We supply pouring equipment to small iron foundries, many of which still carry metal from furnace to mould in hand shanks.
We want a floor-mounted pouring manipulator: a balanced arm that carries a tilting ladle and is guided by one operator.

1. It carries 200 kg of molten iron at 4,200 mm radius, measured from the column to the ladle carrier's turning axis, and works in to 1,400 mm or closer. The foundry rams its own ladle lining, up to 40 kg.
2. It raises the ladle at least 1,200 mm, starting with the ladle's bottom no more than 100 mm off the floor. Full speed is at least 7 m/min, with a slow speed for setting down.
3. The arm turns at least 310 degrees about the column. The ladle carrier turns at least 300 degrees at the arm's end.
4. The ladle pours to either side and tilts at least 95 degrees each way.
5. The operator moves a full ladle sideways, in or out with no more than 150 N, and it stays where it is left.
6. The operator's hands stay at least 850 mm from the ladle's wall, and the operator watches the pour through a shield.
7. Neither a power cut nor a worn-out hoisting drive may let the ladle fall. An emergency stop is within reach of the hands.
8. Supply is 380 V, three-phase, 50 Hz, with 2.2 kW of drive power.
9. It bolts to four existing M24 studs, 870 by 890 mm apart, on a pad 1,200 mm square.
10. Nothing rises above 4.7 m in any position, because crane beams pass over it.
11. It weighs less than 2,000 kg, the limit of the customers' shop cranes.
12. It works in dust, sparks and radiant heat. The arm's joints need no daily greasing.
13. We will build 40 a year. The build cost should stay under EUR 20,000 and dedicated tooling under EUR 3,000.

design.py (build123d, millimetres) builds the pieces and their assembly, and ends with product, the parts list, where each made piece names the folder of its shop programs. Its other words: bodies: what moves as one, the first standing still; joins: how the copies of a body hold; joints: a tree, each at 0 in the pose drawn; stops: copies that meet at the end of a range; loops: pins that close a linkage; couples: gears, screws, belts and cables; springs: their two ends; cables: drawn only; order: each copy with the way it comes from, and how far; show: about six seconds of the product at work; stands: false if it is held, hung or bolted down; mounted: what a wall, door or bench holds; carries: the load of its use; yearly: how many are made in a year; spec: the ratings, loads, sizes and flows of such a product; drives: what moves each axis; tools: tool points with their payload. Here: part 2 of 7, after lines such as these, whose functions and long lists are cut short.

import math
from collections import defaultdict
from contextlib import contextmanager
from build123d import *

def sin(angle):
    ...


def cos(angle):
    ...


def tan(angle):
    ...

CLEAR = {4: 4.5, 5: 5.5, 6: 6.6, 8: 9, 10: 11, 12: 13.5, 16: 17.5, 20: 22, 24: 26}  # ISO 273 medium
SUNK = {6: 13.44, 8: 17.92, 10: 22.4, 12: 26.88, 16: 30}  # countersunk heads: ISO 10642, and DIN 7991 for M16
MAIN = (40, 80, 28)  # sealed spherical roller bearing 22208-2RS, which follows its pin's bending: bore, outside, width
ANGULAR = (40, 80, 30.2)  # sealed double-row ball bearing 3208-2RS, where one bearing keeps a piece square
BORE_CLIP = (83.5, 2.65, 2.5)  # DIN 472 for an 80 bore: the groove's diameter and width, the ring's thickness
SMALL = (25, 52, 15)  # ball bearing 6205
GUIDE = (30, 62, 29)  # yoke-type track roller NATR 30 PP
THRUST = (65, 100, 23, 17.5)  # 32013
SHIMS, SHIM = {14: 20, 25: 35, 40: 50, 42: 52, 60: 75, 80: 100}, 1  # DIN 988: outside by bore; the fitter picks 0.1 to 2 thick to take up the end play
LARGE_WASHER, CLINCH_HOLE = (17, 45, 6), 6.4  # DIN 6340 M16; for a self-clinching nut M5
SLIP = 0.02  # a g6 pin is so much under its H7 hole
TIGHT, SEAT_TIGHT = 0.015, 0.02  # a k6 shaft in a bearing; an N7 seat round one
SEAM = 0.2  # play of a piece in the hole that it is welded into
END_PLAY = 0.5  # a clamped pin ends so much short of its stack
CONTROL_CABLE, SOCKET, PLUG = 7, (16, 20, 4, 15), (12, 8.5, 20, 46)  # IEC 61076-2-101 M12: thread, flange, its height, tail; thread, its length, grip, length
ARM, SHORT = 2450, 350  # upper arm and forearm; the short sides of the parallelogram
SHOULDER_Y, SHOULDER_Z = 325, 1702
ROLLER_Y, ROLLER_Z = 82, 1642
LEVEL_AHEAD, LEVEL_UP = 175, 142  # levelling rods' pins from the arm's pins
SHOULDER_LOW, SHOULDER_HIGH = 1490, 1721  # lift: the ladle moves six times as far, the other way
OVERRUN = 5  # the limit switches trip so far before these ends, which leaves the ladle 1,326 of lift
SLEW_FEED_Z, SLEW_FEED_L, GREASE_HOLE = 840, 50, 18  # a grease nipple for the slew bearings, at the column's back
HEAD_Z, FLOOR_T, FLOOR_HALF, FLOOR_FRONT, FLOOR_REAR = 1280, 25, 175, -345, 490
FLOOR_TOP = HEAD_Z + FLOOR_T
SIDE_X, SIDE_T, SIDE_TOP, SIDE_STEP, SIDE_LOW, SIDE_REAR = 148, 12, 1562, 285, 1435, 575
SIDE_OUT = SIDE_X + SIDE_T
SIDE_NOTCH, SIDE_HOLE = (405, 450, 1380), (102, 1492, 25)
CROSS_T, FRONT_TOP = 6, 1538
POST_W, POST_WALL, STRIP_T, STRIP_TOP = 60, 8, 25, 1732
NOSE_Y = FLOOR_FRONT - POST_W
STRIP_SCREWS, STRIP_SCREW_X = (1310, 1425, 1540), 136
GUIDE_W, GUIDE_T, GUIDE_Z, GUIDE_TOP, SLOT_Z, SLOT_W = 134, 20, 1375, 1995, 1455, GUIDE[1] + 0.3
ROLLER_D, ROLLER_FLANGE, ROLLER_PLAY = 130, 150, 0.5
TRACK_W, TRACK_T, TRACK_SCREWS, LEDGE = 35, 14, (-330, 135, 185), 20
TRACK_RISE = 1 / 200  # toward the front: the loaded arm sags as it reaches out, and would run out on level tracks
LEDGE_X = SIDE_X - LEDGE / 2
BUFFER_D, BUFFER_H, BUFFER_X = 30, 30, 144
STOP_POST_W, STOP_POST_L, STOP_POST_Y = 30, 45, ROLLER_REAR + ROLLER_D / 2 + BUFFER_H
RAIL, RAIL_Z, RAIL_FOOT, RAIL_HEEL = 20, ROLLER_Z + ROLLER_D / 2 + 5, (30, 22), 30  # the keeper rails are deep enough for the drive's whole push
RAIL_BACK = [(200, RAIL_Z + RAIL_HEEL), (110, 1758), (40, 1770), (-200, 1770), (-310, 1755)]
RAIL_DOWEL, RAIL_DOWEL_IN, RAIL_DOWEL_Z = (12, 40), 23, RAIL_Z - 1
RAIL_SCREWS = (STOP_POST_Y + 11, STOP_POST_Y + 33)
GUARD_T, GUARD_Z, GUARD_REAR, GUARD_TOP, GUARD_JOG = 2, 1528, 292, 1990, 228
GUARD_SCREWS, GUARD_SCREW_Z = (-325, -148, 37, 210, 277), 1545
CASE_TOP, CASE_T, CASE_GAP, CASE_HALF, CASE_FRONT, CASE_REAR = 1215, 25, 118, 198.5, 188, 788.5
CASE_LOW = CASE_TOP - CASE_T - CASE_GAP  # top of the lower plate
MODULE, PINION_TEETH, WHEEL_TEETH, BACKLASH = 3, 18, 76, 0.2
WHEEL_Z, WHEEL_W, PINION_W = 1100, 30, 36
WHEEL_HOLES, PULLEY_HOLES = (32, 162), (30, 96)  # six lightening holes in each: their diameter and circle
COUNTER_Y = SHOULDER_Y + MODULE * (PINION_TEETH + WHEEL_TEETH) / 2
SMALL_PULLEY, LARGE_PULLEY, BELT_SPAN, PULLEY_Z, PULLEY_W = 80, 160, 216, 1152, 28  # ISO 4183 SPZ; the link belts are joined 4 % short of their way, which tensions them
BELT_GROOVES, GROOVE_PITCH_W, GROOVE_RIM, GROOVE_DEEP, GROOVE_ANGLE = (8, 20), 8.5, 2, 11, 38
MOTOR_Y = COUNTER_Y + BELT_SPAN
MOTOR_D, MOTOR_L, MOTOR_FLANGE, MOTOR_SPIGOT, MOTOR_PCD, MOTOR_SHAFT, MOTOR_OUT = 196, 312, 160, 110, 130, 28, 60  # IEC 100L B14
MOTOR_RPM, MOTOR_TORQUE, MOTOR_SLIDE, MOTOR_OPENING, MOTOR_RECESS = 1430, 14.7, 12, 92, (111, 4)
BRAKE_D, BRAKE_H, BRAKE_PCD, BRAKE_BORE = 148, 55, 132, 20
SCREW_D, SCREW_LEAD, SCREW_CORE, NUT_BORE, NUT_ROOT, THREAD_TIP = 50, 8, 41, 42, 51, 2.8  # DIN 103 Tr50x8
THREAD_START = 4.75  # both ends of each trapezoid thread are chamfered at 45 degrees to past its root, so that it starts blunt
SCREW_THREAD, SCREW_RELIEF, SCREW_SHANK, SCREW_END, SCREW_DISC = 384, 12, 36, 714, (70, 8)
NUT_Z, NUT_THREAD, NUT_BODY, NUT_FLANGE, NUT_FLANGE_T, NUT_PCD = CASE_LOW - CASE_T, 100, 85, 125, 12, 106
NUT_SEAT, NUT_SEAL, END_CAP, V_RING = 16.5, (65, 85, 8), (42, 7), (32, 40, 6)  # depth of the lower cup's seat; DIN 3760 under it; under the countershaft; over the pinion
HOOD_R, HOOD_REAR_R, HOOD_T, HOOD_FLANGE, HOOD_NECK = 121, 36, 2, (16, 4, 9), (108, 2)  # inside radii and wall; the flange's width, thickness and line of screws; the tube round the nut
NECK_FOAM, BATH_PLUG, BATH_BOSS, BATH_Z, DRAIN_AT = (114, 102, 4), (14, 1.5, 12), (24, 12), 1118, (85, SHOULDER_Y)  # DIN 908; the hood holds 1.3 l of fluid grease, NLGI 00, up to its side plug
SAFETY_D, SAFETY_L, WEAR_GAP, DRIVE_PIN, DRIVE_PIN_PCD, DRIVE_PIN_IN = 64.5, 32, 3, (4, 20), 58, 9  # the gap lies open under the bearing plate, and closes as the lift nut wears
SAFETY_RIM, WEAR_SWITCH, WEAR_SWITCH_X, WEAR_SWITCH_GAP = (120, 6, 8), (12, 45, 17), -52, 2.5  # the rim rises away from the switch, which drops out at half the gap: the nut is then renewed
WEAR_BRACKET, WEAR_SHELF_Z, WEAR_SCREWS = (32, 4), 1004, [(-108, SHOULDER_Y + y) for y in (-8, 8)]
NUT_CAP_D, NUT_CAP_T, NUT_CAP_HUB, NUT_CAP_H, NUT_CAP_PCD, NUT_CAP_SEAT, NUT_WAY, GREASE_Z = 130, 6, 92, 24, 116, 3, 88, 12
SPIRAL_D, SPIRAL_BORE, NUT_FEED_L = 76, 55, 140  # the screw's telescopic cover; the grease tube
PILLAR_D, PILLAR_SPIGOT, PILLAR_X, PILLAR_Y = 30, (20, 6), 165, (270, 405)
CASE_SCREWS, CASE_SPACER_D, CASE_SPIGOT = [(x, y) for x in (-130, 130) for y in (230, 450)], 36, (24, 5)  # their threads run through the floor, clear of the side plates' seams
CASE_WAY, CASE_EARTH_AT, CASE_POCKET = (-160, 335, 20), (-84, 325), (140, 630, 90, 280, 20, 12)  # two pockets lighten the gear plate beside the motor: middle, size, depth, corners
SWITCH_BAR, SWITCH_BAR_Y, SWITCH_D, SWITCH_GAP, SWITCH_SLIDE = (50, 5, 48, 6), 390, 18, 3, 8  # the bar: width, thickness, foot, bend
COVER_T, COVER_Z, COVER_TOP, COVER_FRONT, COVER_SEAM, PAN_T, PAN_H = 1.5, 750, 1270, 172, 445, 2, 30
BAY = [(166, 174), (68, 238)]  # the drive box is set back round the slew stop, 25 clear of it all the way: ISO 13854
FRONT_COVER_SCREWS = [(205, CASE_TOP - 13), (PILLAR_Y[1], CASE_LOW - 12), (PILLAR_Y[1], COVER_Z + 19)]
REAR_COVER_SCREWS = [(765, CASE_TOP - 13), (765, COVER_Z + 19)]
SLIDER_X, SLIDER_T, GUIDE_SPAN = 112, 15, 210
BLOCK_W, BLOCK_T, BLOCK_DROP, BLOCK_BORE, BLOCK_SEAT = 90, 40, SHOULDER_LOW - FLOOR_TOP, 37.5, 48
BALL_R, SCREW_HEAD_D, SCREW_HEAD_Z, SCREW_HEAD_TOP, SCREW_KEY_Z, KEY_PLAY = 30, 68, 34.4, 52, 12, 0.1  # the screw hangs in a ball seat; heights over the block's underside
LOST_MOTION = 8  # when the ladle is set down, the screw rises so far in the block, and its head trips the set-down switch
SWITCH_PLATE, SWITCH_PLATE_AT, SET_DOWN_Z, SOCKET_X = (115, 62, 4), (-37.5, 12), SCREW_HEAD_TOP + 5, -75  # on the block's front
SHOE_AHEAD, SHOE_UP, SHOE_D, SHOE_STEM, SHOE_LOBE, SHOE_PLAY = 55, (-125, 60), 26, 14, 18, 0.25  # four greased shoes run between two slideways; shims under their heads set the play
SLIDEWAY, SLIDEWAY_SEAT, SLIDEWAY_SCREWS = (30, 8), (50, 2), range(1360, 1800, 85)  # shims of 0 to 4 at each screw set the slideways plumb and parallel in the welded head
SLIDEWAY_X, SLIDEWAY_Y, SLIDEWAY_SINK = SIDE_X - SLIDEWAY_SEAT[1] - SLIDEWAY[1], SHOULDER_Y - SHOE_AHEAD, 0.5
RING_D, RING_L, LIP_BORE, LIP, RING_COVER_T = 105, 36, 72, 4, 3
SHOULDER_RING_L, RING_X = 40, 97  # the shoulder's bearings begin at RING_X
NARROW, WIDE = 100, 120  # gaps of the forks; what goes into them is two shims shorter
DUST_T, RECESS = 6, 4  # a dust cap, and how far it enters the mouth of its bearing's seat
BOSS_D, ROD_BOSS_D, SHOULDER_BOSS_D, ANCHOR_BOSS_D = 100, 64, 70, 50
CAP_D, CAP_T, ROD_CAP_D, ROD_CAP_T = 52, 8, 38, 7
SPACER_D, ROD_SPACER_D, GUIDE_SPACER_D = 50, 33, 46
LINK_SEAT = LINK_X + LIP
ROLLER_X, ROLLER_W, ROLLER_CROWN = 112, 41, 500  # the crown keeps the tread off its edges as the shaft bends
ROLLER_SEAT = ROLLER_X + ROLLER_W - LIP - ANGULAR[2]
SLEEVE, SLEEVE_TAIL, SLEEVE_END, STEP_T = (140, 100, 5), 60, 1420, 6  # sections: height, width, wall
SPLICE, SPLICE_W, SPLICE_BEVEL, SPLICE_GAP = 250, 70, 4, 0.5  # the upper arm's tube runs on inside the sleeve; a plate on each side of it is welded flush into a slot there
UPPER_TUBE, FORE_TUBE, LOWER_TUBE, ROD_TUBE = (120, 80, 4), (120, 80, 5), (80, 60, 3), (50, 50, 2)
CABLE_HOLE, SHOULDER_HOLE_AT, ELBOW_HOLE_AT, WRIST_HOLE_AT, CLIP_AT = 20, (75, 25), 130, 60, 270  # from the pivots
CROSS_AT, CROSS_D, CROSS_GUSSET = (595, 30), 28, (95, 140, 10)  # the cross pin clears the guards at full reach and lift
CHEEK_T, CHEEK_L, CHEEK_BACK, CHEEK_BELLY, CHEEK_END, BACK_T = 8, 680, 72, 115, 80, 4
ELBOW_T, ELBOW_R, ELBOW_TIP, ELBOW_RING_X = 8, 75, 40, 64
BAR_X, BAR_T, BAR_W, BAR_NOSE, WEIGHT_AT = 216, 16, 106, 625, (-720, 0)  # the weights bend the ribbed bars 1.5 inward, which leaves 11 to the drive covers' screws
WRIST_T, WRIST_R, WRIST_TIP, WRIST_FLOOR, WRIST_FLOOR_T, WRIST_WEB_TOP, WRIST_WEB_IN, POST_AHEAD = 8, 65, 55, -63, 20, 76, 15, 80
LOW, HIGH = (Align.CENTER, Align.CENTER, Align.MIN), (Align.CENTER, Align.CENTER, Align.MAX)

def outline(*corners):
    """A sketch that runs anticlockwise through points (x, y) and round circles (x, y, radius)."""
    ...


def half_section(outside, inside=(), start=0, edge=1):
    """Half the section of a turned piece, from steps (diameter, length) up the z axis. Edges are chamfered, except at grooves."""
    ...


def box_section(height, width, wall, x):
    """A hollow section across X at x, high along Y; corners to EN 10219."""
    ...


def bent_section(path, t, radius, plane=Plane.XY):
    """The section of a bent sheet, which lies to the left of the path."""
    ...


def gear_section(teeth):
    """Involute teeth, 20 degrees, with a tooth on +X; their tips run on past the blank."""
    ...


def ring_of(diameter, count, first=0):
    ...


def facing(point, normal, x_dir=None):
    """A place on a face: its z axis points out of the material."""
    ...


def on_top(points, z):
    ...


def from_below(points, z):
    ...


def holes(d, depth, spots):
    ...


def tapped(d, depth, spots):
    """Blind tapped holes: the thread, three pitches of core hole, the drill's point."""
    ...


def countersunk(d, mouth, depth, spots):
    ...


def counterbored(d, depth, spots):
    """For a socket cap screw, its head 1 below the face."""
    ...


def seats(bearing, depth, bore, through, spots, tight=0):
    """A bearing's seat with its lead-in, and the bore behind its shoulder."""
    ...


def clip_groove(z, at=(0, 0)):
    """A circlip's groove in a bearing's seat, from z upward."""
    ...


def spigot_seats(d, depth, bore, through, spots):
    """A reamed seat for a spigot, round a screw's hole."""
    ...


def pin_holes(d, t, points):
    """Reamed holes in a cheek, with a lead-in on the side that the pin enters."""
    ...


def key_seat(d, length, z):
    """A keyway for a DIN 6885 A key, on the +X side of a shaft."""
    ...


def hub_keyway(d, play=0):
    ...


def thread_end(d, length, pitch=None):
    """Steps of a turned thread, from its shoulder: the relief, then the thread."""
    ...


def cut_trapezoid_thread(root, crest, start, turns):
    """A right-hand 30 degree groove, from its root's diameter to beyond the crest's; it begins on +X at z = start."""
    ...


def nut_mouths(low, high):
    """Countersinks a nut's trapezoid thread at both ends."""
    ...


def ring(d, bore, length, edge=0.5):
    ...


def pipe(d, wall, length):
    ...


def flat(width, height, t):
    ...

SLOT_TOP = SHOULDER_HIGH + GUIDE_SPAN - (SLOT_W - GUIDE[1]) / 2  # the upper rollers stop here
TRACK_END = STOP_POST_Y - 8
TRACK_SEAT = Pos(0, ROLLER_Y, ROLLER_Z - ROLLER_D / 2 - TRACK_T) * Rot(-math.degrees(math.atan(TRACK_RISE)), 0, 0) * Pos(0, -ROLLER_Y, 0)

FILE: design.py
def make_side_plate():
    """X and Y are the product's y and z."""
    a, b, notch = SIDE_NOTCH
    with BuildPart() as plate:
        extrude(outline((FLOOR_FRONT, FLOOR_TOP), (FLOOR_REAR, FLOOR_TOP), (FLOOR_REAR, CASE_TOP), (SIDE_REAR, CASE_TOP), (SIDE_REAR, SIDE_LOW), (b, SIDE_LOW), (b, notch),
                        (a, notch), (a, SIDE_LOW), (SIDE_STEP, SIDE_LOW), (SIDE_STEP, SIDE_TOP), (FLOOR_FRONT, SIDE_TOP)), SIDE_T)
        holes(SIDE_HOLE[2], SIDE_T, on_top([SIDE_HOLE[:2]], SIDE_T))
        holes(6, SIDE_T, on_top([(y, GUARD_SCREW_Z) for y in GUARD_SCREWS] + [(SLIDEWAY_Y, z) for z in SLIDEWAY_SCREWS if z < SIDE_TOP], SIDE_T))
    return plate.part


def ledge_top(y):
    """The track's seat, over the side plate's edge."""
    return ROLLER_Z - ROLLER_D / 2 - TRACK_T + (ROLLER_Y - y) * TRACK_RISE - SIDE_TOP


def make_track_ledge():
    """Its top is faced after welding. z = 0 is the side plate's edge; Y is the product's y."""
    step, end = TRACK_END + 3, STOP_POST_Y + STOP_POST_L
    with BuildPart() as bar:
        with BuildSketch(Plane.YZ.offset(-LEDGE / 2)):
            Polygon((FLOOR_FRONT, -LEDGE), (end, -LEDGE), (end, 0), (step, 0), (step, ledge_top(step)), (FLOOR_FRONT, ledge_top(FLOOR_FRONT)), align=None)
        extrude(amount=LEDGE)
        holes(6, 2 * LEDGE, [Pos(0, 0, -SIDE_TOP) * TRACK_SEAT * Pos(0, y) for y in TRACK_SCREWS])
    return bar.part


def make_front_plate():
    return flat(2 * SIDE_X, FRONT_TOP - FLOOR_TOP, CROSS_T)


def make_rear_plate():
    return flat(2 * SIDE_X, SIDE_LOW - FLOOR_TOP, CROSS_T)


STRIP_OFF = STRIP_SCREW_X - SIDE_OUT + POST_W / 2  # the screws stand outward of the strip's middle


def make_front_post():
    """Along X, which is the height over the head's underside; Y is outward. Tapped right through, so that it serves both sides."""
    with BuildPart() as post:
        extrude(box_section(POST_W, POST_W, POST_WALL, 0), SIDE_TOP - HEAD_Z, dir=(1, 0, 0))
        holes(8, POST_W, on_top([(z - HEAD_Z, STRIP_OFF) for z in STRIP_SCREWS], POST_W / 2))
    return post.part


def front_strip(hand):
    """X is across the head and Y up; the front is z = STRIP_T."""
    inward = lambda x: hand * (x - SIDE_OUT + POST_W / 2)
    with BuildPart() as strip:
        Box(POST_W, STRIP_TOP - HEAD_Z, STRIP_T, align=(Align.CENTER, Align.MIN, Align.MIN))
        counterbored(8, STRIP_T, on_top([(hand * STRIP_OFF, z - HEAD_Z) for z in STRIP_SCREWS], STRIP_T))
        tapped(8, 13, from_below([(inward(BUFFER_X), ROLLER_Z - HEAD_Z)], 0))
        holes(RAIL_DOWEL[0], RAIL_DOWEL[1] - RAIL_DOWEL_IN + 1.5, from_below([(inward(SIDE_OUT - RAIL / 2), RAIL_DOWEL_Z - HEAD_Z)], 0))
    return strip.part


def make_right_strip():
    return front_strip(1)


def make_left_strip():
    return front_strip(-1)


def make_guide_bar():
    with BuildPart() as bar:
        with BuildSketch():
            with Locations((SHOULDER_Y, GUIDE_Z)):
                Rectangle(GUIDE_W, GUIDE_TOP - GUIDE_Z, align=(Align.CENTER, Align.MIN))
            with Locations((SHOULDER_Y, (SLOT_Z + SLOT_TOP) / 2)):
                SlotCenterToCenter(SLOT_TOP - SLOT_Z, SLOT_W, rotation=90, mode=Mode.SUBTRACT)
        extrude(amount=GUIDE_T)
        holes(6, GUIDE_T, on_top([(GUARD_SCREWS[-1], GUARD_SCREW_Z)] + [(SLIDEWAY_Y, z) for z in SLIDEWAY_SCREWS if z > SIDE_TOP], GUIDE_T))
        holes(CLEAR[6], GUIDE_T, on_top([(SLIDEWAY_Y, z) for z in SLIDEWAY_SCREWS if GUIDE_Z < z < SIDE_TOP], GUIDE_T))  # drill and tap pass through to the side plate
    return bar.part


def make_slideway():
    """A bright-drawn bar; Y is the product's z. The screws' heads lie under its face."""
    (width, t), low = SLIDEWAY, SLIDEWAY_SCREWS[0] - SLIDEWAY_SEAT[0] / 2
    with BuildPart() as bar:
        with Locations((0, low)):
            Box(width, SLIDEWAY_SCREWS[-1] + SLIDEWAY_SEAT[0] / 2 - low, t, align=(Align.CENTER, Align.MIN, Align.MIN))
        countersunk(CLEAR[6], SUNK[6] + 2 * SLIDEWAY_SINK, t, on_top([(0, z) for z in SLIDEWAY_SCREWS], t))
    return bar.part


def slideway_pad(t):
    with BuildPart() as pad:
        Box(SLIDEWAY[0], SLIDEWAY_SEAT[0], t, align=LOW)
        holes(CLEAR[6], t, [Pos(0, 0, t)])
    return pad.part


def make_slideway_shim():
    """A pack of leaves, drawn as one"""
    return slideway_pad(SLIDEWAY_SEAT[1])


def make_slideway_packer():
    """Stands in for the side plate above its edge."""
    return slideway_pad(SIDE_T)


def track(hand):
    """X is across from the screws' line, Y the product's y."""
    with BuildPart() as bar:
        with Locations((hand * (SIDE_OUT - TRACK_W / 2 - LEDGE_X), NOSE_Y + 1)):
            Box(TRACK_W, TRACK_END - NOSE_Y - 1, TRACK_T, align=(Align.CENTER, Align.MIN, Align.MIN))
        counterbored(6, TRACK_T, on_top([(0, y) for y in TRACK_SCREWS], TRACK_T))
    return bar.part


def make_right_track():
    return track(1)


def make_left_track():
    return track(-1)


def stop_post(hand):
    across = lambda x: hand * (x - SIDE_OUT + STOP_POST_W / 2)
    with BuildPart() as post:
        Box(STOP_POST_W, STOP_POST_L, RAIL_Z - SIDE_TOP, align=(Align.CENTER, Align.MIN, Align.MIN))
        tapped(8, 13, [facing((across(BUFFER_X), 0, ROLLER_Z - SIDE_TOP), (0, -1, 0))])
        tapped(10, 24, on_top([(across(SIDE_OUT - RAIL / 2), y - STOP_POST_Y) for y in RAIL_SCREWS], RAIL_Z - SIDE_TOP))
    return post.part


def make_right_stop_post():
    return stop_post(1)


def make_left_stop_post():
    return stop_post(-1)


def make_keeper_rail():
    """X and Y are the product's y and z."""
    (foot, drop), end = RAIL_FOOT, STOP_POST_Y + STOP_POST_L
    with BuildPart() as rail:
        extrude(outline((NOSE_Y, RAIL_Z - drop), (NOSE_Y + foot, RAIL_Z - drop), (NOSE_Y + foot + drop, RAIL_Z), (end, RAIL_Z), (end, RAIL_Z + RAIL_HEEL), *RAIL_BACK, (NOSE_Y, STRIP_TOP)), RAIL)
        holes(CLEAR[10], RAIL_HEEL, [facing((y, RAIL_Z + RAIL_HEEL, RAIL / 2), (0, 1, 0)) for y in RAIL_SCREWS])
        holes(RAIL_DOWEL[0], RAIL_DOWEL_IN, [facing((NOSE_Y, RAIL_DOWEL_Z, RAIL / 2), (-1, 0, 0))])
    return rail.part


GUARD_PATH = [(NOSE_Y - STRIP_T, 0), (GUARD_JOG, 0), (GUARD_JOG + GUIDE_T, GUIDE_T), (GUARD_REAR, GUIDE_T)]


def make_right_guard():
    """X and Y are the product's y and z; it steps out over the guide bar."""
    front = NOSE_Y - STRIP_T
    with BuildPart() as guard:
        extrude(bent_section(GUARD_PATH, GUARD_T, GUARD_T, Plane.XZ.offset(-GUARD_Z)), GUARD_TOP - GUARD_Z, dir=(0, 1, 0))
        level = GUARD_TOP - 40  # the top runs level across the step
        shape = outline((front, GUARD_Z), (GUARD_REAR, GUARD_Z), (GUARD_REAR, GUARD_TOP), (GUARD_JOG + GUIDE_T + 4, level), (GUARD_JOG - 4, level), (front, STRIP_TOP))
        extrude(shape, 2 * GUIDE_T, both=True, mode=Mode.INTERSECT)
        holes(CLEAR[6], 2 * GUIDE_T, on_top([(y, GUARD_SCREW_Z) for y in GUARD_SCREWS], GUIDE_T + GUARD_T))
    return guard.part


def make_left_guard():
    with BuildPart() as guard:
        add(mirror(make_right_guard(), Plane.XY, mode=Mode.PRIVATE))
    return guard.part


# ================================================================ lift drive
MOTOR_SCREWS = [(x, MOTOR_Y + y) for x, y in ring_of(MOTOR_PCD, 4, 45)]
BRAKE_SCREWS = ring_of(BRAKE_PCD, 3, 90)
NUT_SCREWS = ring_of(NUT_PCD, 6)
NUT_CAP_SCREWS, DRIVE_PINS = ring_of(NUT_CAP_PCD, 3, 90), ring_of(DRIVE_PIN_PCD, 2)
PILLARS = [(x * PILLAR_X, y) for x in (-1, 1) for y in PILLAR_Y]
HOLD_DOWN = [(x * (PILLAR_X - 25), y) for x in (-1, 1) for y in PILLAR_Y]  # these holes screw the bearing plate down for boring
SWITCH_BAR_SCREWS = [(x, SWITCH_BAR_Y + SWITCH_BAR[2] - 12) for x in (-14, 14)]
SWITCH_HEIGHTS = [SHOULDER_LOW + OVERRUN - SCREW_END - SCREW_DISC[1], SHOULDER_HIGH - OVERRUN - SCREW_END]  # the disc's leading edge trips them
NUT_LOW_Z, NUT_TOP_Z = CASE_LOW - NUT_SEAT + SHIM, CASE_TOP - CASE_T + THRUST[3]  # backs of the two cups
PINION_Z, PULLEY_HUB = WHEEL_Z - (PINION_W - WHEEL_W) / 2, 4
BRAKE_KEY_Z, PULLEY_KEY_Z = CASE_TOP + 20, PULLEY_Z + PULLEY_W / 2
FRONT_COVER_PATH = [(0.5, COVER_FRONT), (CASE_HALF + COVER_T, COVER_FRONT), (CASE_HALF + COVER_T, COVER_SEAM)]  # the halves meet behind the column
REAR_COVER_PATH = [(CASE_HALF + COVER_T, COVER_SEAM + 1), (CASE_HALF + COVER_T, CASE_REAR + COVER_T), (-CASE_HALF - COVER_T, CASE_REAR + COVER_T), (-CASE_HALF - COVER_T, COVER_SEAM + 1)]
PAN_SCREWS = [FRONT_COVER_SCREWS[-1], REAR_COVER_SCREWS[-1]]
PAN_PATH = [(-CASE_HALF, PAN_H), (-CASE_HALF, 0), (CASE_HALF, 0), (CASE_HALF, PAN_H)]
BAY_PATH = [*[(-x, y) for x, y in BAY], *BAY[::-1]]
SWITCH_BAR_PATH = [(SWITCH_BAR_Y + SWITCH_BAR[2], NUT_Z), (SWITCH_BAR_Y, NUT_Z), (SWITCH_BAR_Y, COVER_Z + PAN_T + 3)]
WEAR_PATH = [(WEAR_SWITCH_X + 12, WEAR_SHELF_Z + WEAR_BRACKET[1]), (WEAR_SWITCH_X - 28, WEAR_SHELF_Z + WEAR_BRACKET[1]), (WEAR_SWITCH_X - 28, NUT_Z), (WEAR_SCREWS[0][0] - 10, NUT_Z)]
HOOD_Z, HOOD_TOP = CASE_LOW + HOOD_FLANGE[1], PINION_Z + PINION_W + V_RING[2]  # ends of its wall
HOOD_LEAN = math.degrees(math.asin((HOOD_R - HOOD_REAR_R) / (COUNTER_Y - SHOULDER_Y)))  # of its straight flanks


def on_hood(y, r, angle):
    return r * cos(angle), y + r * sin(angle)


HOOD_SCREWS = ([on_hood(SHOULDER_Y, HOOD_R + HOOD_FLANGE[2], k * (90 + HOOD_LEAN) / 3 - 90) for k in range(-3, 4)]
               + [on_hood(COUNTER_Y, HOOD_REAR_R + HOOD_FLANGE[2], angle) for angle in (HOOD_LEAN, 180 - HOOD_LEAN)])
HOOD_FLANK = on_hood((SHOULDER_Y + COUNTER_Y) / 2, (HOOD_R + HOOD_REAR_R) / 2 + HOOD_T, HOOD_LEAN)  # the middle of the right one, outside
FILLER = facing((*HOOD_FLANK, BATH_Z), (cos(HOOD_LEAN), sin(HOOD_LEAN), 0))


def hood_outline(out):
    """Round wheel and pinion, so far outside the wall's inner face."""
    return outline((0, SHOULDER_Y, HOOD_R + out), (0, COUNTER_Y, HOOD_REAR_R + out))


def on_both_sides(points, x, base):
    return [facing((way * x, y, z - base), (way, 0, 0)) for way in (1, -1) for y, z in points]


def pillar_seats(spots):
    """They are bored with the bearings' seats, so that the pillars' spigots keep both plates in line."""
    d, length = PILLAR_SPIGOT
    seats((0, d), length + 1, CLEAR[12], CASE_T, spots)


def make_gear_plate():
    with BuildPart() as plate:
        with BuildSketch():
            with Locations((0, CASE_FRONT)):
                RectangleRounded(2 * CASE_HALF, CASE_REAR - CASE_FRONT, 5, align=(Align.CENTER, Align.MIN))
            with Locations((0, MOTOR_Y)):
                SlotCenterToCenter(MOTOR_SLIDE, MOTOR_OPENING, rotation=90, mode=Mode.SUBTRACT)  # the motor slides to tension the belts
            with Locations(*MOTOR_SCREWS):
                SlotCenterToCenter(MOTOR_SLIDE, CLEAR[8], rotation=90, mode=Mode.SUBTRACT)
        extrude(amount=CASE_T)
        with BuildSketch(Plane((0, MOTOR_Y, CASE_T))):
            SlotCenterToCenter(MOTOR_SLIDE, MOTOR_RECESS[0], rotation=90)  # for the motor's spigot
        extrude(amount=-MOTOR_RECESS[1], mode=Mode.SUBTRACT)
        with BuildSketch():
            with Locations(*[(x * CASE_POCKET[0], CASE_POCKET[1]) for x in (-1, 1)]):
                RectangleRounded(*CASE_POCKET[2:4], CASE_POCKET[5])
        extrude(amount=CASE_POCKET[4], mode=Mode.SUBTRACT)
        seats(THRUST, THRUST[3], NUT_WAY, CASE_T, from_below([(0, SHOULDER_Y)], 0))
        seats(SMALL, SMALL[2], 44, CASE_T, from_below([(0, COUNTER_Y)], 0))  # H7: the outer ring stands still under the belts' pull, and slides in by hand
        pillar_seats(from_below(PILLARS, 0))
        spigot_seats(CASE_SPIGOT[0], CASE_SPIGOT[1] + 1.5, CLEAR[16], CASE_T, on_top(CASE_SCREWS, CASE_T))
        tapped(5, 10, on_top([(x, SHOULDER_Y + y) for x, y in NUT_CAP_SCREWS], CASE_T))
        holes(CASE_WAY[2], CASE_T, on_top([CASE_WAY[:2]], CASE_T))
        tapped(5, 8, on_top([CASE_EARTH_AT], CASE_T))
        holes(6, CASE_T, on_top([(x, COUNTER_Y + y) for x, y in BRAKE_SCREWS], CASE_T))
        tapped(5, 11, on_both_sides([FRONT_COVER_SCREWS[0], REAR_COVER_SCREWS[0]], CASE_HALF, CASE_TOP - CASE_T))
    return plate.part


def make_bearing_plate():
    """The floor of the gears' bath: all its screw holes there are blind. Four arms reach out to the pillars."""
    with BuildPart() as plate:
        with BuildSketch():
            add(hood_outline(HOOD_FLANGE[0]))
            with Locations((0, PILLAR_Y[0])):
                SlotCenterToCenter(2 * PILLAR_X, PILLAR_D + 10)
            with Locations((0, PILLAR_Y[1])):
                Rectangle(2 * CASE_HALF, PILLAR_D + 10)
        extrude(amount=CASE_T)
        seats(THRUST, NUT_SEAT, NUT_SEAL[1], CASE_T, on_top([(0, SHOULDER_Y)], CASE_T))
        seats(SMALL, SMALL[2] + SHIM, END_CAP[0], CASE_T, on_top([(0, COUNTER_Y)], CASE_T))
        pillar_seats(on_top(PILLARS, CASE_T))
        holes(CLEAR[6], CASE_T, on_top(HOLD_DOWN, CASE_T))
        holes(BATH_PLUG[0], CASE_T, on_top([DRAIN_AT], CASE_T))
        tapped(5, 11, on_top(HOOD_SCREWS, CASE_T) + from_below(WEAR_SCREWS + SWITCH_BAR_SCREWS, 0) + on_both_sides(FRONT_COVER_SCREWS[1:2], CASE_HALF, CASE_LOW - CASE_T))
    return plate.part


def make_hood_flange():
    """It is bedded on the bearing plate with flange sealant."""
    with BuildPart() as flange:
        with BuildSketch():
            add(hood_outline(HOOD_FLANGE[0]))
            add(hood_outline(-HOOD_T), mode=Mode.SUBTRACT)
            with Locations(*HOOD_SCREWS):
                Circle(CLEAR[5] / 2, mode=Mode.SUBTRACT)
        extrude(amount=HOOD_FLANGE[1])
    return flange.part


def make_hood_wall():
    """The hood shuts the gears and the nut's bearings in, and keeps their grease from the belts above it."""
    with BuildPart() as wall:
        with BuildSketch():
            add(hood_outline(HOOD_T))
            add(hood_outline(0), mode=Mode.SUBTRACT)
            with Locations((-HOOD_FLANK[0], HOOD_FLANK[1])):
                Rectangle(4 * HOOD_T, SEAM, rotation=-HOOD_LEAN, mode=Mode.SUBTRACT)  # the seam, welded tight
        extrude(amount=HOOD_TOP - HOOD_Z)
        holes(BATH_PLUG[0] + 1, HOOD_T, [Pos(0, 0, -HOOD_Z) * FILLER])
    return wall.part


def make_hood_lid():
    with BuildPart() as lid:
        with BuildSketch():
            add(hood_outline(HOOD_T))
            for y, d in ((SHOULDER_Y, HOOD_NECK[0] - 2 * HOOD_NECK[1]), (COUNTER_Y, V_RING[0] + 2)):
                with Locations((0, y)):
                    Circle(d / 2, mode=Mode.SUBTRACT)
        extrude(amount=HOOD_T)
    return lid.part


def make_hood_neck():
    """Leads the upper bearing's spent grease down into the bath. Its top squeezes a foam ring under the gear plate by a quarter."""
    return pipe(*HOOD_NECK, CASE_TOP - CASE_T - NECK_FOAM[2] * 3 / 4 - HOOD_TOP - HOOD_T)


def make_filler_boss():
    return ring(BATH_BOSS[0], BATH_PLUG[0], BATH_BOSS[1])


def make_pillar():
    d, length = PILLAR_SPIGOT
    with BuildPart() as pillar:
        revolve(half_section([(d - SLIP, length), (PILLAR_D, CASE_GAP), (d - SLIP, length)], start=-length), Axis.Z)
        tapped(12, 30, [Pos(0, 0, CASE_GAP + length), facing((0, 0, -length), (0, 0, -1))])
    return pillar.part


def make_case_spacer():
    """Its spigots set the gear case under the guide bars' slots."""
    (d, length), height = CASE_SPIGOT, HEAD_Z - CASE_TOP
    with BuildPart() as spacer:
        revolve(half_section([(d - 2 * SLIP, length), (CASE_SPACER_D, height), (d - 2 * SLIP, length)], [(CLEAR[16], height + 2 * length)], -length, 0.5), Axis.Z)
    return spacer.part


SCREW_FOOT = BLOCK_DROP - SCREW_END
NUT_PHASE = (SHOULDER_Z - SCREW_END - NUT_Z + 0.75 * SCREW_LEAD) % SCREW_LEAD  # the nut stands a quarter turn on, its groove on the screw's crest


def lift_screw_blank():
    """z = 0 is the underside of the slider's block."""
    with BuildPart() as blank:
        revolve(half_section([(SCREW_D, -SCREW_FOOT - LOST_MOTION), (SCREW_SHANK - 0.15, LOST_MOTION + SCREW_HEAD_Z), *thread_end(30, 46)], start=SCREW_FOOT, edge=0.5), Axis.Z)
        crest, root, relief = SCREW_D / 2, SCREW_D / 2 - THREAD_START, SCREW_THREAD + SCREW_RELIEF
        with BuildSketch(Plane.XZ):
            with Locations((0, SCREW_FOOT)):
                Polygon((root, 0), (crest, 0), (crest, THREAD_START), align=None)
                Polygon((root, SCREW_THREAD), (crest, SCREW_THREAD - THREAD_START), (crest, relief), (root, relief), align=None)
        revolve(axis=Axis.Z, mode=Mode.SUBTRACT)
        tapped(12, 26, from_below([(0, 0)], SCREW_FOOT))
    return blank.part


def make_lift_screw():
    with BuildPart() as screw:
        add(lift_screw_blank())
        key_seat(SCREW_SHANK, 32, SCREW_KEY_Z)
        cut_trapezoid_thread(SCREW_CORE, SCREW_D, SCREW_FOOT - SCREW_LEAD, SCREW_THREAD // SCREW_LEAD + 2)
    return screw.part


BALL_Z = BLOCK_T - BLOCK_SEAT / 2 + BALL_R / cos(45)  # the ball's centre, when it lies in the block's cone

def make_screw_head():
    """Its ball lets the screw find the nut's line. z = 0 is the underside of the slider's block."""
    bore, rim, neck = 15.25, SCREW_HEAD_D / 2, BALL_Z - BALL_R * sin(30)
    foot = math.sqrt(BALL_R ** 2 - (BALL_Z - SCREW_HEAD_Z) ** 2)
    with BuildPart() as head:
        with BuildSketch(Plane.XZ):
            with BuildLine():
                RadiusArc((foot, SCREW_HEAD_Z), (BALL_R * cos(30), neck), -BALL_R)
                Polyline((BALL_R * cos(30), neck), (rim - 0.5, neck), (rim, neck + 0.5), (rim, SCREW_HEAD_TOP - 0.5), (rim - 0.5, SCREW_HEAD_TOP), (bore + 0.5, SCREW_HEAD_TOP),
                         (bore, SCREW_HEAD_TOP - 0.5), (bore, SCREW_HEAD_Z + 0.3), (bore + 0.3, SCREW_HEAD_Z), (foot, SCREW_HEAD_Z))
            make_face()
        revolve(axis=Axis.Z)
    return head.part


def make_screw_disc():
    return ring(SCREW_DISC[0], CLEAR[12], SCREW_DISC[1])


def lift_nut_blank():
    levels = [NUT_Z, NUT_LOW_Z + THRUST[2], WHEEL_Z - NUT_FLANGE_T, WHEEL_Z, NUT_TOP_Z - THRUST[2], NUT_TOP_Z]
    steps = [(d, b - a) for d, a, b in zip((THRUST[0], 80, NUT_FLANGE, NUT_BODY - SLIP, THRUST[0]), levels, levels[1:])]
    with BuildPart() as blank:
        revolve(half_section(steps, [(NUT_BORE, NUT_THREAD), (NUT_ROOT + 2, NUT_TOP_Z - NUT_Z - NUT_THREAD)]), Axis.Z)
        nut_mouths(0, NUT_THREAD)
    return blank.part


def make_lift_nut():
    """Turns between two taper roller bearings and carries the gear wheel."""
    with BuildPart() as nut:
        add(lift_nut_blank())
        holes(CLEAR[8], NUT_FLANGE_T, on_top(NUT_SCREWS, WHEEL_Z - NUT_Z))
        holes(DRIVE_PIN[0] + 0.1, DRIVE_PIN[1] - DRIVE_PIN_IN + 1, from_below(DRIVE_PINS, 0))
        cut_trapezoid_thread(NUT_ROOT, NUT_BORE, NUT_PHASE - SCREW_LEAD, NUT_THREAD // SCREW_LEAD + 2)
    return nut.part


SAFETY_Z, SAFETY_PHASE = NUT_Z - WEAR_GAP - SAFETY_L, (NUT_PHASE + WEAR_GAP + SAFETY_L) % SCREW_LEAD


def safety_nut_blank():
    rim, t, neck = SAFETY_RIM
    with BuildPart() as blank:
        revolve(half_section([(SAFETY_D, SAFETY_L - t - neck), (rim, t), (SAFETY_D, neck)], [(NUT_BORE, SAFETY_L)], edge=0.5), Axis.Z)
        nut_mouths(0, SAFETY_L)
    return blank.part


def make_safety_nut():
    """Two pins turn it with the lift nut. It runs without load, and lands on the lift nut's end if that one's thread fails."""
    with BuildPart() as nut:
        add(safety_nut_blank())
        holes(DRIVE_PIN[0], DRIVE_PIN_IN, on_top(DRIVE_PINS, SAFETY_L))
        cut_trapezoid_thread(NUT_ROOT, NUT_BORE, SAFETY_PHASE - 2 * SCREW_LEAD, SAFETY_L // SCREW_LEAD + 3)
    return nut.part


def make_wear_bracket():
    """X and Z are the product's; it lies about y = 0."""
    width, t = WEAR_BRACKET
    with BuildPart() as bracket:
        extrude(bent_section(WEAR_PATH, t, t, Plane.XZ.offset(-width / 2)), width, dir=(0, -1, 0))
        holes(WEAR_SWITCH[0] + 0.5, t, [Pos(WEAR_SWITCH_X, 0, WEAR_SHELF_Z + t)])
        holes(CLEAR[5], t, on_top([(x, y - SHOULDER_Y) for x, y in WEAR_SCREWS], NUT_Z))
    return bracket.part


def make_nut_cap():
    """Shuts the gear plate's bore. Grease runs down the screw into the nut; a little passes over the nut's end to the upper bearing."""
    spigot, chamber = CASE_TOP - NUT_TOP_Z - 1, GREASE_Z + 4
    with BuildPart() as cap:
        revolve(half_section([(NUT_WAY - 0.3, spigot), (NUT_CAP_D, NUT_CAP_T), (NUT_CAP_HUB, NUT_CAP_H - NUT_CAP_T)],
                             [(NUT_ROOT + 5, spigot + chamber), (SCREW_D + 1.5, NUT_CAP_H - NUT_CAP_SEAT - chamber), (SPIRAL_D + 1, NUT_CAP_SEAT)], -spigot, 0.5), Axis.Z)
        holes(CLEAR[5], NUT_CAP_T, on_top(NUT_CAP_SCREWS, NUT_CAP_T))
        holes(6, 19, [facing((NUT_CAP_HUB / 2, 0, GREASE_Z), (1, 0, 0))])
    return cap.part


def wheel_blank():
    with BuildPart() as blank:
        revolve(half_section([(MODULE * (WHEEL_TEETH + 2), WHEEL_W)], [(NUT_BODY, WHEEL_W)]), Axis.Z)
    return blank.part


def cut_teeth(teeth, z, width):
    with BuildSketch(Plane.XY.offset(z), mode=Mode.PRIVATE) as gaps:
        Circle(MODULE * teeth)
        add(gear_section(teeth), mode=Mode.SUBTRACT)
    extrude(gaps.sketch, width, dir=(0, 0, 1), mode=Mode.SUBTRACT)


def make_gear_wheel():
    with BuildPart() as wheel:
        add(wheel_blank())
        cut_teeth(WHEEL_TEETH, 0, WHEEL_W)
        holes(8, WHEEL_W, on_top(NUT_SCREWS, WHEEL_W))
        holes(WHEEL_HOLES[0], WHEEL_W, on_top(ring_of(WHEEL_HOLES[1], 6, 30), WHEEL_W))
    return wheel.part


def countershaft_steps():
    """Diameter, start and end of each step; z = 0 is the lower bearing's shoulder."""
    levels = [CASE_LOW - SMALL[2], CASE_LOW, PINION_Z, PINION_Z + PINION_W, PULLEY_Z - PULLEY_HUB, PULLEY_Z + PULLEY_W + PULLEY_HUB - END_PLAY,
              CASE_TOP - CASE_T + SMALL[2] + 2, CASE_TOP + 42]
    sizes = (SMALL[0] + TIGHT, 32, MODULE * (PINION_TEETH + 2), V_RING[0], MOTOR_SHAFT - 2 * SLIP, SMALL[0] + TIGHT, BRAKE_BORE - SLIP)
    return [(d, a - CASE_LOW, b - CASE_LOW) for d, a, b in zip(sizes, levels, levels[1:])]


def countershaft_blank():
    with BuildPart() as blank:
        revolve(half_section([(d, b - a) for d, a, b in countershaft_steps()], start=-SMALL[2]), Axis.Z)
    return blank.part


def make_countershaft():
    with BuildPart() as shaft:
        add(countershaft_blank())
        cut_teeth(PINION_TEETH, PINION_Z - CASE_LOW, PINION_W)
        key_seat(MOTOR_SHAFT, 25, PULLEY_KEY_Z - CASE_LOW)
        key_seat(BRAKE_BORE, 25, BRAKE_KEY_Z - CASE_LOW)
    return shaft.part


def pulley(pitch_d, below, above):
    """Two SPZ grooves; the rim runs from z = 0, the hub stands out below and above."""
    rim, half = pitch_d / 2 + GROOVE_RIM, lambda depth: GROOVE_PITCH_W / 2 + (GROOVE_RIM - depth) * tan(GROOVE_ANGLE / 2)
    steps = [step for step in ((56, below), (2 * rim, PULLEY_W), (56, above)) if step[1]]
    with BuildPart() as wheel:
        revolve(half_section(steps, [(MOTOR_SHAFT, below + PULLEY_W + above)], -below, 0.5), Axis.Z)
        with BuildSketch(Plane.XZ):
            with Locations(*[(rim, z) for z in BELT_GROOVES]):
                Polygon((1, half(-1)), (-GROOVE_DEEP, half(GROOVE_DEEP)), (-GROOVE_DEEP, -half(GROOVE_DEEP)), (1, -half(-1)), align=None)
        revolve(axis=Axis.Z, mode=Mode.SUBTRACT)
        hub_keyway(MOTOR_SHAFT)
    return wheel.part


def make_motor_pulley():
    with BuildPart() as wheel:
        add(pulley(SMALL_PULLEY, 0, 28))
        holes(8, 20, [facing((-28, 0, PULLEY_W + 10), (-1, 0, 0))])  # set screw
    return wheel.part


def make_large_pulley():
    with BuildPart() as wheel:
        add(pulley(LARGE_PULLEY, PULLEY_HUB, PULLEY_HUB))
        holes(PULLEY_HOLES[0], PULLEY_W, on_top(ring_of(PULLEY_HOLES[1], 6), PULLEY_W))
    return wheel.part


def make_pulley_spacer():
    return ring(ROD_SPACER_D, SMALL[0] + 0.1, CASE_TOP - CASE_T - PULLEY_Z - PULLEY_W - PULLEY_HUB)


def make_switch_bar():
    """Y and Z are the product's. Each switch is set along its slot."""
    width, t, _, bend = SWITCH_BAR
    with BuildPart() as bar:
        extrude(bent_section(SWITCH_BAR_PATH, t, bend, Plane.YZ.offset(-width / 2)), width, dir=(1, 0, 0))
        with BuildSketch(Plane.XZ.offset(-SWITCH_BAR_Y)):
            with Locations(*[(0, z) for z in SWITCH_HEIGHTS]):
                SlotCenterToCenter(SWITCH_SLIDE, SWITCH_D + 0.5, rotation=90)
        extrude(amount=-t, mode=Mode.SUBTRACT)
        holes(CLEAR[5], t, on_top(SWITCH_BAR_SCREWS, NUT_Z))
    return bar.part


def front_cover():
    """Each half comes off sideways, past the column."""
    with BuildPart() as cover:
        extrude(bent_section(FRONT_COVER_PATH, COVER_T, COVER_T), COVER_TOP - COVER_Z, dir=(0, 0, 1))
        with Locations((0, COVER_FRONT, 0)):
            Box(2 * BAY[0][0], 10, NUT_Z - COVER_Z, align=LOW, mode=Mode.SUBTRACT)  # the slew stop passes here
        holes(CLEAR[5], COVER_T, on_both_sides(FRONT_COVER_SCREWS, CASE_HALF + COVER_T, COVER_Z))
    return cover.part


def make_right_front_cover():
    with BuildPart() as cover:
        add(front_cover())
        holes(GREASE_HOLE, COVER_T, on_both_sides([(SHOULDER_Y, CASE_TOP + GREASE_Z)], CASE_HALF + COVER_T, COVER_Z))  # for the grease gun
    return cover.part


def make_left_front_cover():
    with BuildPart() as cover:
        add(mirror(front_cover(), Plane.YZ, mode=Mode.PRIVATE))
    return cover.part


def make_rear_cover():
    with BuildPart() as cover:
        extrude(bent_section(REAR_COVER_PATH, COVER_T, COVER_T), CASE_TOP - COVER_Z, dir=(0, 0, 1))
        holes(CLEAR[5], COVER_T, on_both_sides(REAR_COVER_SCREWS, CASE_HALF + COVER_T, COVER_Z))
    return cover.part


def make_drive_pan():
    front, rear = COVER_FRONT + 2 * COVER_T + 0.5, CASE_REAR - COVER_T - 0.5
    with BuildPart() as pan:
        extrude(bent_section(PAN_PATH, PAN_T, PAN_T, Plane.XZ.offset(-front)), rear - front, dir=(0, 1, 0))
        extrude(outline(*[(x, y - 4) for x, y in BAY_PATH[::-1]]), PAN_T, mode=Mode.SUBTRACT)
        holes(CLINCH_HOLE, PAN_T, on_both_sides(PAN_SCREWS, CASE_HALF, COVER_Z))
    return pan.part


def make_bay_wall():
    """Stands on the pan, and shuts the drive box behind the slew stop's way."""
    with BuildPart() as wall:
        extrude(bent_section(BAY_PATH, PAN_T, PAN_T), NUT_Z - COVER_Z - PAN_T - 2, dir=(0, 0, 1))
    return wall.part


# ================================================================ slider and pivots; in the arm's plane X is ahead and Y up
ANCHOR, FORE_ROD = (-LEVEL_AHEAD, LEVEL_UP), (LEVEL_AHEAD, LEVEL_UP)
SHOES = [(SHOE_AHEAD, y) for y in SHOE_UP]
SLIDER_OUT, FORK_OUT, WRIST_OUT = SLIDER_X + SLIDER_T, NARROW / 2 + CHEEK_T, WIDE / 2 + WRIST_T


def make_slider_cheek():
    with BuildPart() as cheek:
        extrude(outline((-BLOCK_W / 2, -BLOCK_DROP), (SHOE_AHEAD, -BLOCK_DROP), *[(*shoe, SHOE_LOBE) for shoe in SHOES], (0, GUIDE_SPAN, 36), (*ANCHOR, 42), (-70, -30), (-BLOCK_W / 2, -80)), SLIDER_T)
        holes(RING_D + SEAM, SLIDER_T, on_top([(0, 0)], SLIDER_T))
        pin_holes(GUIDE[0], SLIDER_T, [(0, GUIDE_SPAN)])
        pin_holes(SMALL[0], SLIDER_T, [ANCHOR])
        holes(SHOE_STEM, SLIDER_T, on_top(SHOES, SLIDER_T))
    return cheek.part


def make_slider_block():
    with BuildPart() as block:
        Box(2 * SLIDER_X, BLOCK_W, BLOCK_T, align=LOW)
        countersunk(BLOCK_BORE, BLOCK_SEAT, BLOCK_T, on_top([(0, 0)], BLOCK_T))
        hub_keyway(SCREW_SHANK, KEY_PLAY)
    return block.part


def make_slider_shoe():
    """The shoes keep the slider from rolling, so that the screw takes no side load. z = 0 is the head's seat."""
    with BuildPart() as shoe:
        revolve(half_section([(SHOE_STEM + 0.04, SLIDER_T - 1), (SHOE_D, SLIDEWAY_X - SLIDER_OUT - SHIM - SHOE_PLAY)], start=1 - SLIDER_T), Axis.Z)
    return shoe.part


def make_switch_plate():
    """X is across the head, Y the height over the block's underside."""
    with BuildPart() as plate:
        with BuildSketch():
            with Locations(SWITCH_PLATE_AT):
                RectangleRounded(*SWITCH_PLATE[:2], 4, align=(Align.CENTER, Align.MIN))
            for x, d in ((0, SWITCH_D + 0.5), (SOCKET_X, SOCKET[0] + 0.3)):
                with Locations((x, SET_DOWN_Z)):
                    Circle(d / 2, mode=Mode.SUBTRACT)
        extrude(amount=SWITCH_PLATE[2])
    return plate.part


def make_bearing_ring():
    with BuildPart() as housing:
        revolve(half_section([(RING_D, RING_L)], [(MAIN[1], RING_L - LIP), (LIP_BORE, LIP)]), Axis.Z)
    return housing.part


def make_ring_cover():
    """Shuts an elbow plate's ring round the pin's head."""
    return ring(LIP_BORE + 0.08, CAP_D + 1, RING_COVER_T)


SHOULDER_CLIP = RECESS + MAIN[2]  # where its groove begins


def shoulder_ring_blank():
    return ring(RING_D, MAIN[1], SHOULDER_RING_L, 1)


def make_shoulder_ring():
    """Its seat runs right through, so that it is bored from outside the welded slider; a circlip takes the bearing's thrust."""
    with BuildPart() as housing:
        add(shoulder_ring_blank())
        clip_groove(SHOULDER_CLIP)
    return housing.part


def make_anchor_boss():
    return ring(ANCHOR_BOSS_D, SMALL[0] + 0.3, SLIDER_X - WIDE / 2)


GUIDE_PIN_HALF = (SIDE_OUT + GUIDE[2] - SLIDER_X) / 2


def make_guide_pin():
    return headed_pin(GUIDE[0], GUIDE_PIN_HALF, GUIDE_SPACER_D, CAP_T, 10)


def make_upper_guide_spacer():
    return ring(GUIDE_SPACER_D, GUIDE[0] + 0.1, SIDE_OUT - SLIDER_OUT)


def make_lower_guide_spacer():
    return ring(GUIDE_SPACER_D, GUIDE[0] + 0.1, BAR_X - SIDE_OUT - GUIDE[2])


def make_shoulder_spacer():
    return ring(SPACER_D, MAIN[0] + 0.2, SIDE_OUT - RING_X - MAIN[2])


def make_shoulder_shaft():
    middle, half = SIDE_OUT - END_PLAY, BAR_X + BAR_T - 1
    with BuildPart() as shaft:
        revolve(half_section([(GUIDE[0] - SLIP, half - middle), (MAIN[0] - SLIP, 2 * middle), (GUIDE[0] - SLIP, half - middle)], start=-half), Axis.Z)
        tapped(16, 28, [Pos(0, 0, half), facing((0, 0, -half), (0, 0, -1))])
    return shaft.part


def make_shoulder_boss():
    return ring(SHOULDER_BOSS_D - SEAM, MAIN[0], 2 * (RING_X - DUST_T - SHIM), 1)


def boss(d, bearing, gap):
    """A link's eye for two bearings, about z = 0."""
    length, seat = gap - 2 * (SHIM + DUST_T - RECESS), bearing[2] + RECESS
    with BuildPart() as eye:
        revolve(half_section([(d, length)], [(bearing[1], seat), (bearing[1] - 8, length - 2 * seat), (bearing[1], seat)], -length / 2), Axis.Z)
    return eye.part


def make_narrow_boss():
    return boss(BOSS_D, MAIN, NARROW)


def make_wide_boss():
    return boss(BOSS_D, MAIN, WIDE)


def make_rod_boss():
    return boss(ROD_BOSS_D, SMALL, WIDE)


def boss_spacer(d, bearing, gap):
    """Between a boss's two bearings; its collar keeps it in line until the pin is in."""
    length, collar = gap - 2 * (SHIM + DUST_T + bearing[2]), 6
    with BuildPart() as spacer:
        revolve(half_section([(d, (length - collar) / 2), (bearing[1] - 9, collar), (d, (length - collar) / 2)], [(bearing[0] + 0.2, length)], edge=0.8), Axis.Z)
    return spacer.part


def make_narrow_spacer():
    return boss_spacer(SPACER_D, MAIN, NARROW)


def make_wide_spacer():
    return boss_spacer(SPACER_D, MAIN, WIDE)


def make_link_spacer():
    return ring(SPACER_D, MAIN[0] + 0.2, LINK_SEAT - NARROW / 2 + SHIM)


def make_roller_spacer():
    return ring(SPACER_D, MAIN[0] + 0.2, ROLLER_SEAT - LINK_SEAT - MAIN[2])


def make_rod_spacer():
    return boss_spacer(ROD_SPACER_D, SMALL, WIDE)


def dust_cap(bearing, hub):
    """Its hub bears on the inner ring. Its disc lies in the seat's mouth, which holds it while the link slides into its fork, and its bevel leads it in."""
    with BuildPart() as cap:
        revolve(half_section([(hub, 0.8), (bearing[1] - 0.4, DUST_T - 0.8)], [(bearing[0] + 0.2, DUST_T)], edge=0.5), Axis.Z)
        with BuildSketch(Plane.XZ):
            Polygon((bearing[1] / 2, DUST_T), (bearing[1] / 2 - 3, DUST_T), (bearing[1] / 2, DUST_T - 3 * tan(30)), align=None)
        revolve(axis=Axis.Z, mode=Mode.SUBTRACT)
    return cap.part


def make_dust_cap():
    return dust_cap(MAIN, SPACER_D)


def make_rod_dust_cap():
    return dust_cap(SMALL, ROD_SPACER_D)


def headed_pin(d, half, head, t, screw):
    """Through a stack from z = -half to half, its head at the lower end."""
    with BuildPart() as pin:
        revolve(half_section([(head, t), (d - SLIP, 2 * half - END_PLAY)], start=-half - t), Axis.Z)
        tapped(screw, 2 * screw + 1, [Pos(0, 0, half - END_PLAY)])
    return pin.part


def make_elbow_pin():
    return headed_pin(MAIN[0], ELBOW_RING_X + MAIN[2], CAP_D, CAP_T, 10)


def make_link_pin():
    return headed_pin(MAIN[0], FORK_OUT, CAP_D, CAP_T, 10)


def make_wrist_pin():
    return headed_pin(MAIN[0], WRIST_OUT, CAP_D, CAP_T, 10)


def make_roller_shaft():
    return headed_pin(MAIN[0], ROLLER_SEAT + ANGULAR[2], CAP_D, CAP_T, 10)


def make_rod_pin():
    return headed_pin(SMALL[0], WRIST_OUT, ROD_CAP_D, ROD_CAP_T, 8)


def make_anchor_pin():
    return headed_pin(SMALL[0], SLIDER_OUT, ROD_CAP_D, ROD_CAP_T, 8)


def pin_cap(d, t, screw):
    with BuildPart() as cap:
        revolve(half_section([(d, t)]), Axis.Z)
        countersunk(CLEAR[screw], SUNK[screw], t, [Pos(0, 0, t)])
    return cap.part


def make_pin_cap():
    return pin_cap(CAP_D, CAP_T, 10)


def make_rod_pin_cap():
    return pin_cap(ROD_CAP_D, ROD_CAP_T, 8)


ROLLER_TREAD, ROLLER_CLIP = SIDE_OUT - TRACK_W - ROLLER_PLAY - ROLLER_X, ROLLER_SEAT - ROLLER_X - BORE_CLIP[1]  # where tread and groove begin


def roller_blank():
    """Its lip is outboard, so that the flange's thrust goes into the bearing."""
    with BuildPart() as blank:
        revolve(half_section([(ROLLER_FLANGE, ROLLER_TREAD), (ROLLER_D + 0.1, ROLLER_W - ROLLER_TREAD)], [(ANGULAR[1] - SEAT_TIGHT, ROLLER_W - LIP), (LIP_BORE, LIP)]), Axis.Z)
    return blank.part


def crown(z):
    """The tread's radius at z."""
    return ROLLER_D / 2 - ROLLER_CROWN + math.sqrt(ROLLER_CROWN ** 2 - (z - (ROLLER_TREAD + ROLLER_W) / 2) ** 2)


def make_track_roller():
    low, middle, high = [(crown(z), z) for z in (ROLLER_TREAD, (ROLLER_TREAD + ROLLER_W) / 2, ROLLER_W)]
    with BuildPart() as roller:
        add(roller_blank())
        with BuildSketch(Plane.XZ):
            with BuildLine():
                ThreePointArc(low, middle, high)
                Polyline(high, (ROLLER_FLANGE, ROLLER_W), (ROLLER_FLANGE, ROLLER_TREAD), low)
            make_face()
        revolve(axis=Axis.Z, mode=Mode.SUBTRACT)
        clip_groove(ROLLER_CLIP)
    return roller.part


# ================================================================ arms; X runs along each link from its first pivot
def make_arm_sleeve():
    with BuildPart() as tube:
        extrude(box_section(*SLEEVE, -SLEEVE_TAIL), SLEEVE_TAIL + SLEEVE_END, dir=(1, 0, 0))
        for d, at in ((SHOULDER_BOSS_D, (0, 0)), (CAP_D, (SHORT, 0)), (CROSS_D + SEAM, CROSS_AT)):
            holes(d, SLEEVE[1], on_top([at], SLEEVE[1] / 2))
        holes(CABLE_HOLE, SLEEVE[2], on_top([SHOULDER_HOLE_AT], SLEEVE[1] / 2))
        with BuildSketch(Plane((SLEEVE_END, 0, 0))):
            SlotOverall(2 * SPLICE, SPLICE_W + 2 * SPLICE_GAP)  # the plates' noses butt against their slots' ends
        extrude(amount=SLEEVE[1], both=True, mode=Mode.SUBTRACT)
    return tube.part


def make_step_plate():
    """Shuts the sleeve's mouth round the tube. It is welded to the tube down the sides only: the most loaded walls pass through without a seam."""
    with BuildPart() as plate:
        with BuildSketch():
            RectangleRounded(SLEEVE[0] - 6, SLEEVE[1] - 6, 2 * SLEEVE[2] - 3)
            RectangleRounded(UPPER_TUBE[0] + SEAM, UPPER_TUBE[1] + SEAM, 2 * UPPER_TUBE[2], mode=Mode.SUBTRACT)
        extrude(amount=STEP_T)
    return plate.part


def make_splice_plate():
    """Fillet-welded all round on the tube's side, then butt-welded into the sleeve's slot: these seams carry the arm's pull and bending. x = 0 is the sleeve's mouth."""
    r = SPLICE_W / 2
    with BuildPart() as plate:
        extrude(outline((0, -r), (0, r), (r - SPLICE, 0, r)), (SLEEVE[1] - UPPER_TUBE[1]) / 2)
        chamfer(plate.faces().sort_by(Axis.Z)[-1].edges().sort_by(Axis.X)[:-1], SPLICE_BEVEL)
    return plate.part
